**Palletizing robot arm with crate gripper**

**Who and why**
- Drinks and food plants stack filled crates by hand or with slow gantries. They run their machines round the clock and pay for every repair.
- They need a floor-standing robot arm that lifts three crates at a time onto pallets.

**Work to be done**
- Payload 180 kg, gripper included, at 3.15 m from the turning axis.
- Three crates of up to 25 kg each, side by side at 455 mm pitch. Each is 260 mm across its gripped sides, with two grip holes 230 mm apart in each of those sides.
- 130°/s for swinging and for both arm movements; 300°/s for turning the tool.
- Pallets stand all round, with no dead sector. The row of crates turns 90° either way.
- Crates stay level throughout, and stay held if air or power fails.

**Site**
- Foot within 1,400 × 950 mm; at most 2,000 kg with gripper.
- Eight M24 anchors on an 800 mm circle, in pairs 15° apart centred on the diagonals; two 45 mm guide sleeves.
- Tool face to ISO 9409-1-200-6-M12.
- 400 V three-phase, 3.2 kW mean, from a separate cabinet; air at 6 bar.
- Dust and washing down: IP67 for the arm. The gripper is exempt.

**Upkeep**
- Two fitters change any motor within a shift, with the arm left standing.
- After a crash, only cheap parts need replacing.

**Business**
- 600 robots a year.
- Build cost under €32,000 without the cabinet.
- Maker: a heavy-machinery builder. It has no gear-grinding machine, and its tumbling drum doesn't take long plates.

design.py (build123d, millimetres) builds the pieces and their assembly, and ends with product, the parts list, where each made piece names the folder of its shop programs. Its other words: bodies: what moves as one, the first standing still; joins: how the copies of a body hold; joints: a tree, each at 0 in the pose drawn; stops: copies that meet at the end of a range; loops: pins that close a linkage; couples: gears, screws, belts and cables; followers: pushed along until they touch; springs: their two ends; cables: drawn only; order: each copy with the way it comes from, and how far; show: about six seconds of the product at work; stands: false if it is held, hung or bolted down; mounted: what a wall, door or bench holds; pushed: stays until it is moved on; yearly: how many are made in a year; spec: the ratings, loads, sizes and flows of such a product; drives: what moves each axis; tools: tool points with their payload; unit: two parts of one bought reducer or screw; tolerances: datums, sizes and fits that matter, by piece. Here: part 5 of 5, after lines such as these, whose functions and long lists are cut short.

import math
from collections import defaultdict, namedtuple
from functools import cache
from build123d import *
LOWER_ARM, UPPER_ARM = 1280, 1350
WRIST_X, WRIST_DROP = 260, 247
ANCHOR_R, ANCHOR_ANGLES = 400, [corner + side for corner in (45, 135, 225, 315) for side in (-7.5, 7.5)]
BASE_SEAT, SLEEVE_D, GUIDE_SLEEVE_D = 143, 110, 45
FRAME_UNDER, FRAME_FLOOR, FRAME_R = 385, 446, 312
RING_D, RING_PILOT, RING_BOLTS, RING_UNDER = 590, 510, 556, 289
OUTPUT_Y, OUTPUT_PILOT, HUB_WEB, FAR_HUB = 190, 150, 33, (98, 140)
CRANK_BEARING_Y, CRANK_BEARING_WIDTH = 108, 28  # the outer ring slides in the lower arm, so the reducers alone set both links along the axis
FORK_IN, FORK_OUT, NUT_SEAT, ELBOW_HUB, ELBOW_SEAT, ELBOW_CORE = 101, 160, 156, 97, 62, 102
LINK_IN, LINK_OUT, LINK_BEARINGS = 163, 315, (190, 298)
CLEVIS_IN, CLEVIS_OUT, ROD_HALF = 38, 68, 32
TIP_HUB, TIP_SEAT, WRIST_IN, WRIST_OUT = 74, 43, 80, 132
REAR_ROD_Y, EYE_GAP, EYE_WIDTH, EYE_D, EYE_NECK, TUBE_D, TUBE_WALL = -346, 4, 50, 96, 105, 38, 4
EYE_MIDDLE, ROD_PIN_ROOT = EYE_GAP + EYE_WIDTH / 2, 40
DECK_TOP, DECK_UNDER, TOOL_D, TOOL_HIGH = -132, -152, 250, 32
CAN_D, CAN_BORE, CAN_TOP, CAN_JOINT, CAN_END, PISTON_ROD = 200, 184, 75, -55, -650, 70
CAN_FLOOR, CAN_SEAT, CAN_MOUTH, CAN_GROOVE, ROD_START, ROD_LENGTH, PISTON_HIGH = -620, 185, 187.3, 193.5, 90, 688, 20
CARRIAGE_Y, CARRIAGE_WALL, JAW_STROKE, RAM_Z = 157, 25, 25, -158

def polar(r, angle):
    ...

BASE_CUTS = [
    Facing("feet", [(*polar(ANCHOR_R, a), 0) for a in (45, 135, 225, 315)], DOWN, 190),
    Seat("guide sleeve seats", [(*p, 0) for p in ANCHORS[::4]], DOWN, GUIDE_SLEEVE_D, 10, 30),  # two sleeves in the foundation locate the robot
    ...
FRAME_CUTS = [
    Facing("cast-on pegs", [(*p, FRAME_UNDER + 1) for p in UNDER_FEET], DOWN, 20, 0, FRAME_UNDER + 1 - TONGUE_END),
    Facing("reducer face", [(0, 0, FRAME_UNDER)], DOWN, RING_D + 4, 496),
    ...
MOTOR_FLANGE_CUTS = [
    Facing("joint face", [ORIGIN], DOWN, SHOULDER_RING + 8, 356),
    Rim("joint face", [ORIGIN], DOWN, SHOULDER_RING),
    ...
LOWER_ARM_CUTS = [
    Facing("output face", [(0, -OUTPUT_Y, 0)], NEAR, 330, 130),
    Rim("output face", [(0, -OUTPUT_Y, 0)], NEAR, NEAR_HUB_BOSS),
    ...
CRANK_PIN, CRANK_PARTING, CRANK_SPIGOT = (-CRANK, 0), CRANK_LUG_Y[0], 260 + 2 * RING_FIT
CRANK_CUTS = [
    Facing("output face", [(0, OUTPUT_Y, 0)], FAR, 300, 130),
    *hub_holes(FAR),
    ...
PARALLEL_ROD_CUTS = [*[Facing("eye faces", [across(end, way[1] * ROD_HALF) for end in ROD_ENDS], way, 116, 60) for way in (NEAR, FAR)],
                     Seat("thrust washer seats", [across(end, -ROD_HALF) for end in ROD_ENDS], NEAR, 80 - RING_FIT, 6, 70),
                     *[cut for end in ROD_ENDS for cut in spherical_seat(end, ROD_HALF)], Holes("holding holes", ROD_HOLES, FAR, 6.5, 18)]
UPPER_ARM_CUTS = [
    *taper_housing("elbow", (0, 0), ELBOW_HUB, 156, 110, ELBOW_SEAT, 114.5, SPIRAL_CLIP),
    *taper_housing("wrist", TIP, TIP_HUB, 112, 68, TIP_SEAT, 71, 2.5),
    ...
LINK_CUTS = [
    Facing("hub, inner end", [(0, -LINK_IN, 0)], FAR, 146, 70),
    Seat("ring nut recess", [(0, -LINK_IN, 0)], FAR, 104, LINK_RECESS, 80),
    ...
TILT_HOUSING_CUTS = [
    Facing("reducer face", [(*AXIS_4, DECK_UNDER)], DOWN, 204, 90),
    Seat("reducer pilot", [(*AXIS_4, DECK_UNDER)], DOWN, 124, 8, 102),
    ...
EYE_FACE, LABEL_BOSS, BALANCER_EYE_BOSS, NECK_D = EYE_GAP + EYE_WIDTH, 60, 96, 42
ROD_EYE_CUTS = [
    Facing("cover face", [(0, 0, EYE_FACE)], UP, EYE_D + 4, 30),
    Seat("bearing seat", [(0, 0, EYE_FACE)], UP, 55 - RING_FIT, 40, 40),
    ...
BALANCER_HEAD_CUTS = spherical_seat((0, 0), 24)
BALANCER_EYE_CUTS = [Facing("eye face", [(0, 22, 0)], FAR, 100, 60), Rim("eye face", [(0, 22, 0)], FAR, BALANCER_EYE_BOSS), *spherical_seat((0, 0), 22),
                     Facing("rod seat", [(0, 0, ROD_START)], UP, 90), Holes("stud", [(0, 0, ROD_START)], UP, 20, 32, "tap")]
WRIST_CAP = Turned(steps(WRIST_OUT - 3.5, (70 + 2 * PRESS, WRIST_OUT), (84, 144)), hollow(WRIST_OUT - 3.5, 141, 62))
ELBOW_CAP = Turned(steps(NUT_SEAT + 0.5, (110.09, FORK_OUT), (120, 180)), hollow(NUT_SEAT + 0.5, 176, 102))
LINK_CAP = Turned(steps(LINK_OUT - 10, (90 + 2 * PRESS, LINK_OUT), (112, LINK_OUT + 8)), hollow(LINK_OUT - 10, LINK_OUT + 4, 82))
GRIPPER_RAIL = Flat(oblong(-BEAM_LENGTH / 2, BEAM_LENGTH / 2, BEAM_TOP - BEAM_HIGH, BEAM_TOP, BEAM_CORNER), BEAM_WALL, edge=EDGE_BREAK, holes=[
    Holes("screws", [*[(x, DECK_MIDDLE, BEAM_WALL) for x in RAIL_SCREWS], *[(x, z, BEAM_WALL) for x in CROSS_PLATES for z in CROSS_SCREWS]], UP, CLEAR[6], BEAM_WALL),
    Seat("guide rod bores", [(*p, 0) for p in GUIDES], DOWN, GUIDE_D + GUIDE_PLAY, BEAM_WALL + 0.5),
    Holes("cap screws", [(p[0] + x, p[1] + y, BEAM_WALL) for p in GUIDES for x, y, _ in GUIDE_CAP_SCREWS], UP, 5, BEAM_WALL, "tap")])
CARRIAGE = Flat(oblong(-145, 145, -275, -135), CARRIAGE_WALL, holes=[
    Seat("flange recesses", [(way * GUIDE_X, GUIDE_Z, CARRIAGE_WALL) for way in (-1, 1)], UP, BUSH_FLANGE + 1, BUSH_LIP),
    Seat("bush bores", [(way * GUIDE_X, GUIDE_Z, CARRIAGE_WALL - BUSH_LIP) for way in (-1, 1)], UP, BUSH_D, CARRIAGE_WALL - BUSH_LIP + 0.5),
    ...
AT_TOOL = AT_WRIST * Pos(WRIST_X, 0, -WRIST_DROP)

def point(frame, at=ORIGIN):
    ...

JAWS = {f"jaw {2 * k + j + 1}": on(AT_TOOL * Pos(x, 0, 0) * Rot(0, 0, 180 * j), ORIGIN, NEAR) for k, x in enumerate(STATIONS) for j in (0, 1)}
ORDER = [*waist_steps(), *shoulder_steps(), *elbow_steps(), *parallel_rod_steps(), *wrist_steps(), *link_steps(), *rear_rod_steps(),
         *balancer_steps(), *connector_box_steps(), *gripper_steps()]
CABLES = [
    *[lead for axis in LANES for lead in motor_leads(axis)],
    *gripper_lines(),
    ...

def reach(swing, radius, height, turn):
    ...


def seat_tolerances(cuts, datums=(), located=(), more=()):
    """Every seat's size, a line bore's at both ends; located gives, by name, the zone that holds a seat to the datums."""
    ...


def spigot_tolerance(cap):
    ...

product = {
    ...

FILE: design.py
    # At full reach with 180 kg, weight asks 7400 N m of axis 2 and 3540 of axis 3; the balancer (39 N/mm, up to 12 kN) leaves axis 2 at most 4500.
    # The motors are wound for 80 V at 1000 rpm, so top speed takes 320 of the 400 V. Rated torque lasts up to their rated speed, and above it for the seconds of a move.
    "drives": [
        {"joint": "axis 1", "by": ["Main motor stator-1", "Main motor rotor-1"], "rated": 4900, "peak": 12000, "speed": 130, "brake": True},
        {"joint": "axis 2", "by": ["Main motor stator-2", "Main motor rotor-2"], "rated": 5600, "peak": 14000, "speed": 130, "brake": True},
        {"joint": "axis 3", "by": ["Main motor stator-3", "Main motor rotor-3"], "rated": 5600, "peak": 14000, "speed": 130, "brake": True},
        {"joint": "axis 4", "by": ["Wrist motor stator-1", "Wrist motor rotor-1"], "rated": 540, "peak": 1400, "speed": 300, "brake": True},
        *[{"joint": jaw, "by": [f"Jaw cylinder body-{k}", f"Jaw cylinder rod-{k}"], "rated": 720, "peak": 810, "speed": 150} for k, jaw in enumerate(JAWS, 1)],
    ],
    "tools": [{"on": "Tool flange-1", "at": point(AT_TOOL), "payload_kg": 180}],  # the gripper is part of the payload
    # Rails, all from the cabinet, which holds the fuses, the four drives, the two stop contactors and the stop buttons, and locks the cell's fence:
    #   motors: 3 x 400 V, 27 A lasting and 68 A peak for axes 1 to 3 (4 x 6 mm2), 6 A and 16 A for axis 4 (4 x 1.5 mm2), from the power socket;
    #   brakes: 24 V, 3.6 A, from the power socket through the brake release board, with a lead to each motor; the thermistor's pair runs in the power lead;
    #   resolvers: 24 V, 0.2 A, from signal socket 1 to the measurement unit, which has one screened lead to each motor and 7.2 V from the battery;
    #   gripper: 24 V, 1 A, from signal socket 2 through both arms, one lead in the wrist hose to the junction box and one to the valve terminal;
    #   sensors: 24 V from the junction box, with a lead to each jaw's sensor and to the pressure sensor; the arm lifts only with all jaws shut, and stops under 4 bar;
    #   air: 6 bar, from the inlet in two tubes through both arms to the regulator, then at 5 bar through one valve to both ends of each cylinder.
    "cables": CABLES,
    "order": ORDER,  # the harness is drawn in, with its clamps, blocks and plugs, before the connector box is shut
    "show": [
        {"move": reach(0, 1900, 1000, 0), "seconds": 0.8},
        {"move": reach(0, 1900, 600, 0), "seconds": 0.6},
        {"move": {jaw: JAW_STROKE for jaw in JAWS}, "seconds": 0.4},
        {"move": reach(0, 1700, 1900, 0), "seconds": 1},
        {"move": reach(-90, 2500, 1500, 90), "seconds": 1.4},
        {"move": reach(-90, 2700, 700, 90), "seconds": 0.9},
        {"move": {jaw: 0 for jaw in JAWS}, "seconds": 0.4},
        {"move": reach(-90, 2300, 1500, 90), "seconds": 0.8},
        {"move": {f"axis {k}": 0 for k in (1, 2, 3, 4)}, "seconds": 1.4},
    ],
    "tolerances": {
        "Base": seat_tolerances(BASE_CUTS, [(*polar(ANCHOR_R, 45), 0), (SLEEVE_D / 2, 0, BASE_SEAT + 10)], {"guide sleeve seats": 0.1}),
        # Both shoulder bores, the lower arm's hubs and the crank's spigot run 0.103 out of line at most; the crank bearing and its seat take 0.11 at least.
        "Frame": seat_tolerances(FRAME_CUTS, [(RING_BOLTS / 2, 0, FRAME_UNDER), (RING_PILOT / 2, 0, FRAME_UNDER + 6)],
                                 {"idler pin bore": 0.09, "motor pilot": 0.1, "shoulder reducer bore": 0.03, "rod pin bore": 0.2}),
        "Lower arm": seat_tolerances(LOWER_ARM_CUTS, [(140, -OUTPUT_Y, 0), (OUTPUT_PILOT / 2, 10 - OUTPUT_Y, 0)], {"crank bearing seat": 0.045, "journal bore": 0.1}),
        "Crank": seat_tolerances(CRANK_CUTS, [(135, OUTPUT_Y, 0), (OUTPUT_PILOT / 2, OUTPUT_Y - 10, 0)], {"clevis pin bore": 0.2},
                                 [{"at": [CRANK_SPIGOT / 2, CRANK_BEARING_Y + 14, 0], "size": "js7", "position": 0.1}]),
        # The pivots and rod lengths of both levelling parallelograms keep the tool flange level.
        "Upper arm": seat_tolerances(UPPER_ARM_CUTS, [(62, -ELBOW_HUB, 0), (55, 15 - ELBOW_HUB, 0)], {"wrist bore": 0.1, "clevis pin bore": 0.2}),
        "Link": seat_tolerances(LINK_CUTS, [(60, -LINK_IN, 0), (45, -LINK_BEARINGS[0] - 10, 0)], {"rod pin bore": 0.2}),
        "Tilt housing": seat_tolerances(TILT_HOUSING_CUTS, [(WRIST_X + 80, 0, DECK_UNDER), (25, 15 - WRIST_OUT, 0)], {"rod pin bore": 0.2}),
        "Parallel rod": seat_tolerances(PARALLEL_ROD_CUTS, [(47, ROD_HALF, 0), (40, 0, 0)], {"spherical bearing seat": 0.2}),
        "Rod eye": seat_tolerances(ROD_EYE_CUTS, [(40, 0, EYE_FACE), (27.5, 0, EYE_MIDDLE)], more=[{"at": [EYE_NECK, 18, EYE_MIDDLE], "place": 0.05}]),
        **{tube: seat_tolerances([], [(17, 0, EYE_NECK)], more=[{"at": [17, 0, length - EYE_NECK], "place": 0.1}]) for tube, length in (("Rear rod tube", LOWER_ARM), ("Front rod tube", UPPER_ARM))},
        "Balancer can": seat_tolerances([], more=[{"at": [0, 0, CAN_FLOOR / 2], "d": CAN_BORE, "size": [-0.2, 0.2]}, {"at": [0, 0, CAN_FLOOR - 6], "d": CAN_SEAT, "size": "H9"}]),
        # A pair of guide rods and its carriage differ in pitch by 0.17 at most; the play in rail, bush and carriage takes 0.18.
        "Carriage": seat_tolerances(CARRIAGE.holes[1:2], located={"bush bores": 0.05}),
        "Gripper rail": seat_tolerances(GRIPPER_RAIL.holes, located={"guide rod bores": 0.12}),
        **{piece: seat_tolerances(cuts) for piece, cuts in (("Motor flange", MOTOR_FLANGE_CUTS), ("Balancer head", BALANCER_HEAD_CUTS), ("Balancer eye", BALANCER_EYE_CUTS))},
        **{piece: spigot_tolerance(cap) for piece, cap in (("Wrist cap", WRIST_CAP), ("Elbow cap", ELBOW_CAP), ("Link cap", LINK_CAP))},
    },
    "stands": False,
    "mounted": ["Base-1"],
    "spec": {"grams": 1650000 + 70000, "volts": 400, "watts": 3200, "ip": 67},  # the gripper's 70 kg are an estimate; IP67 is the robot's alone
}
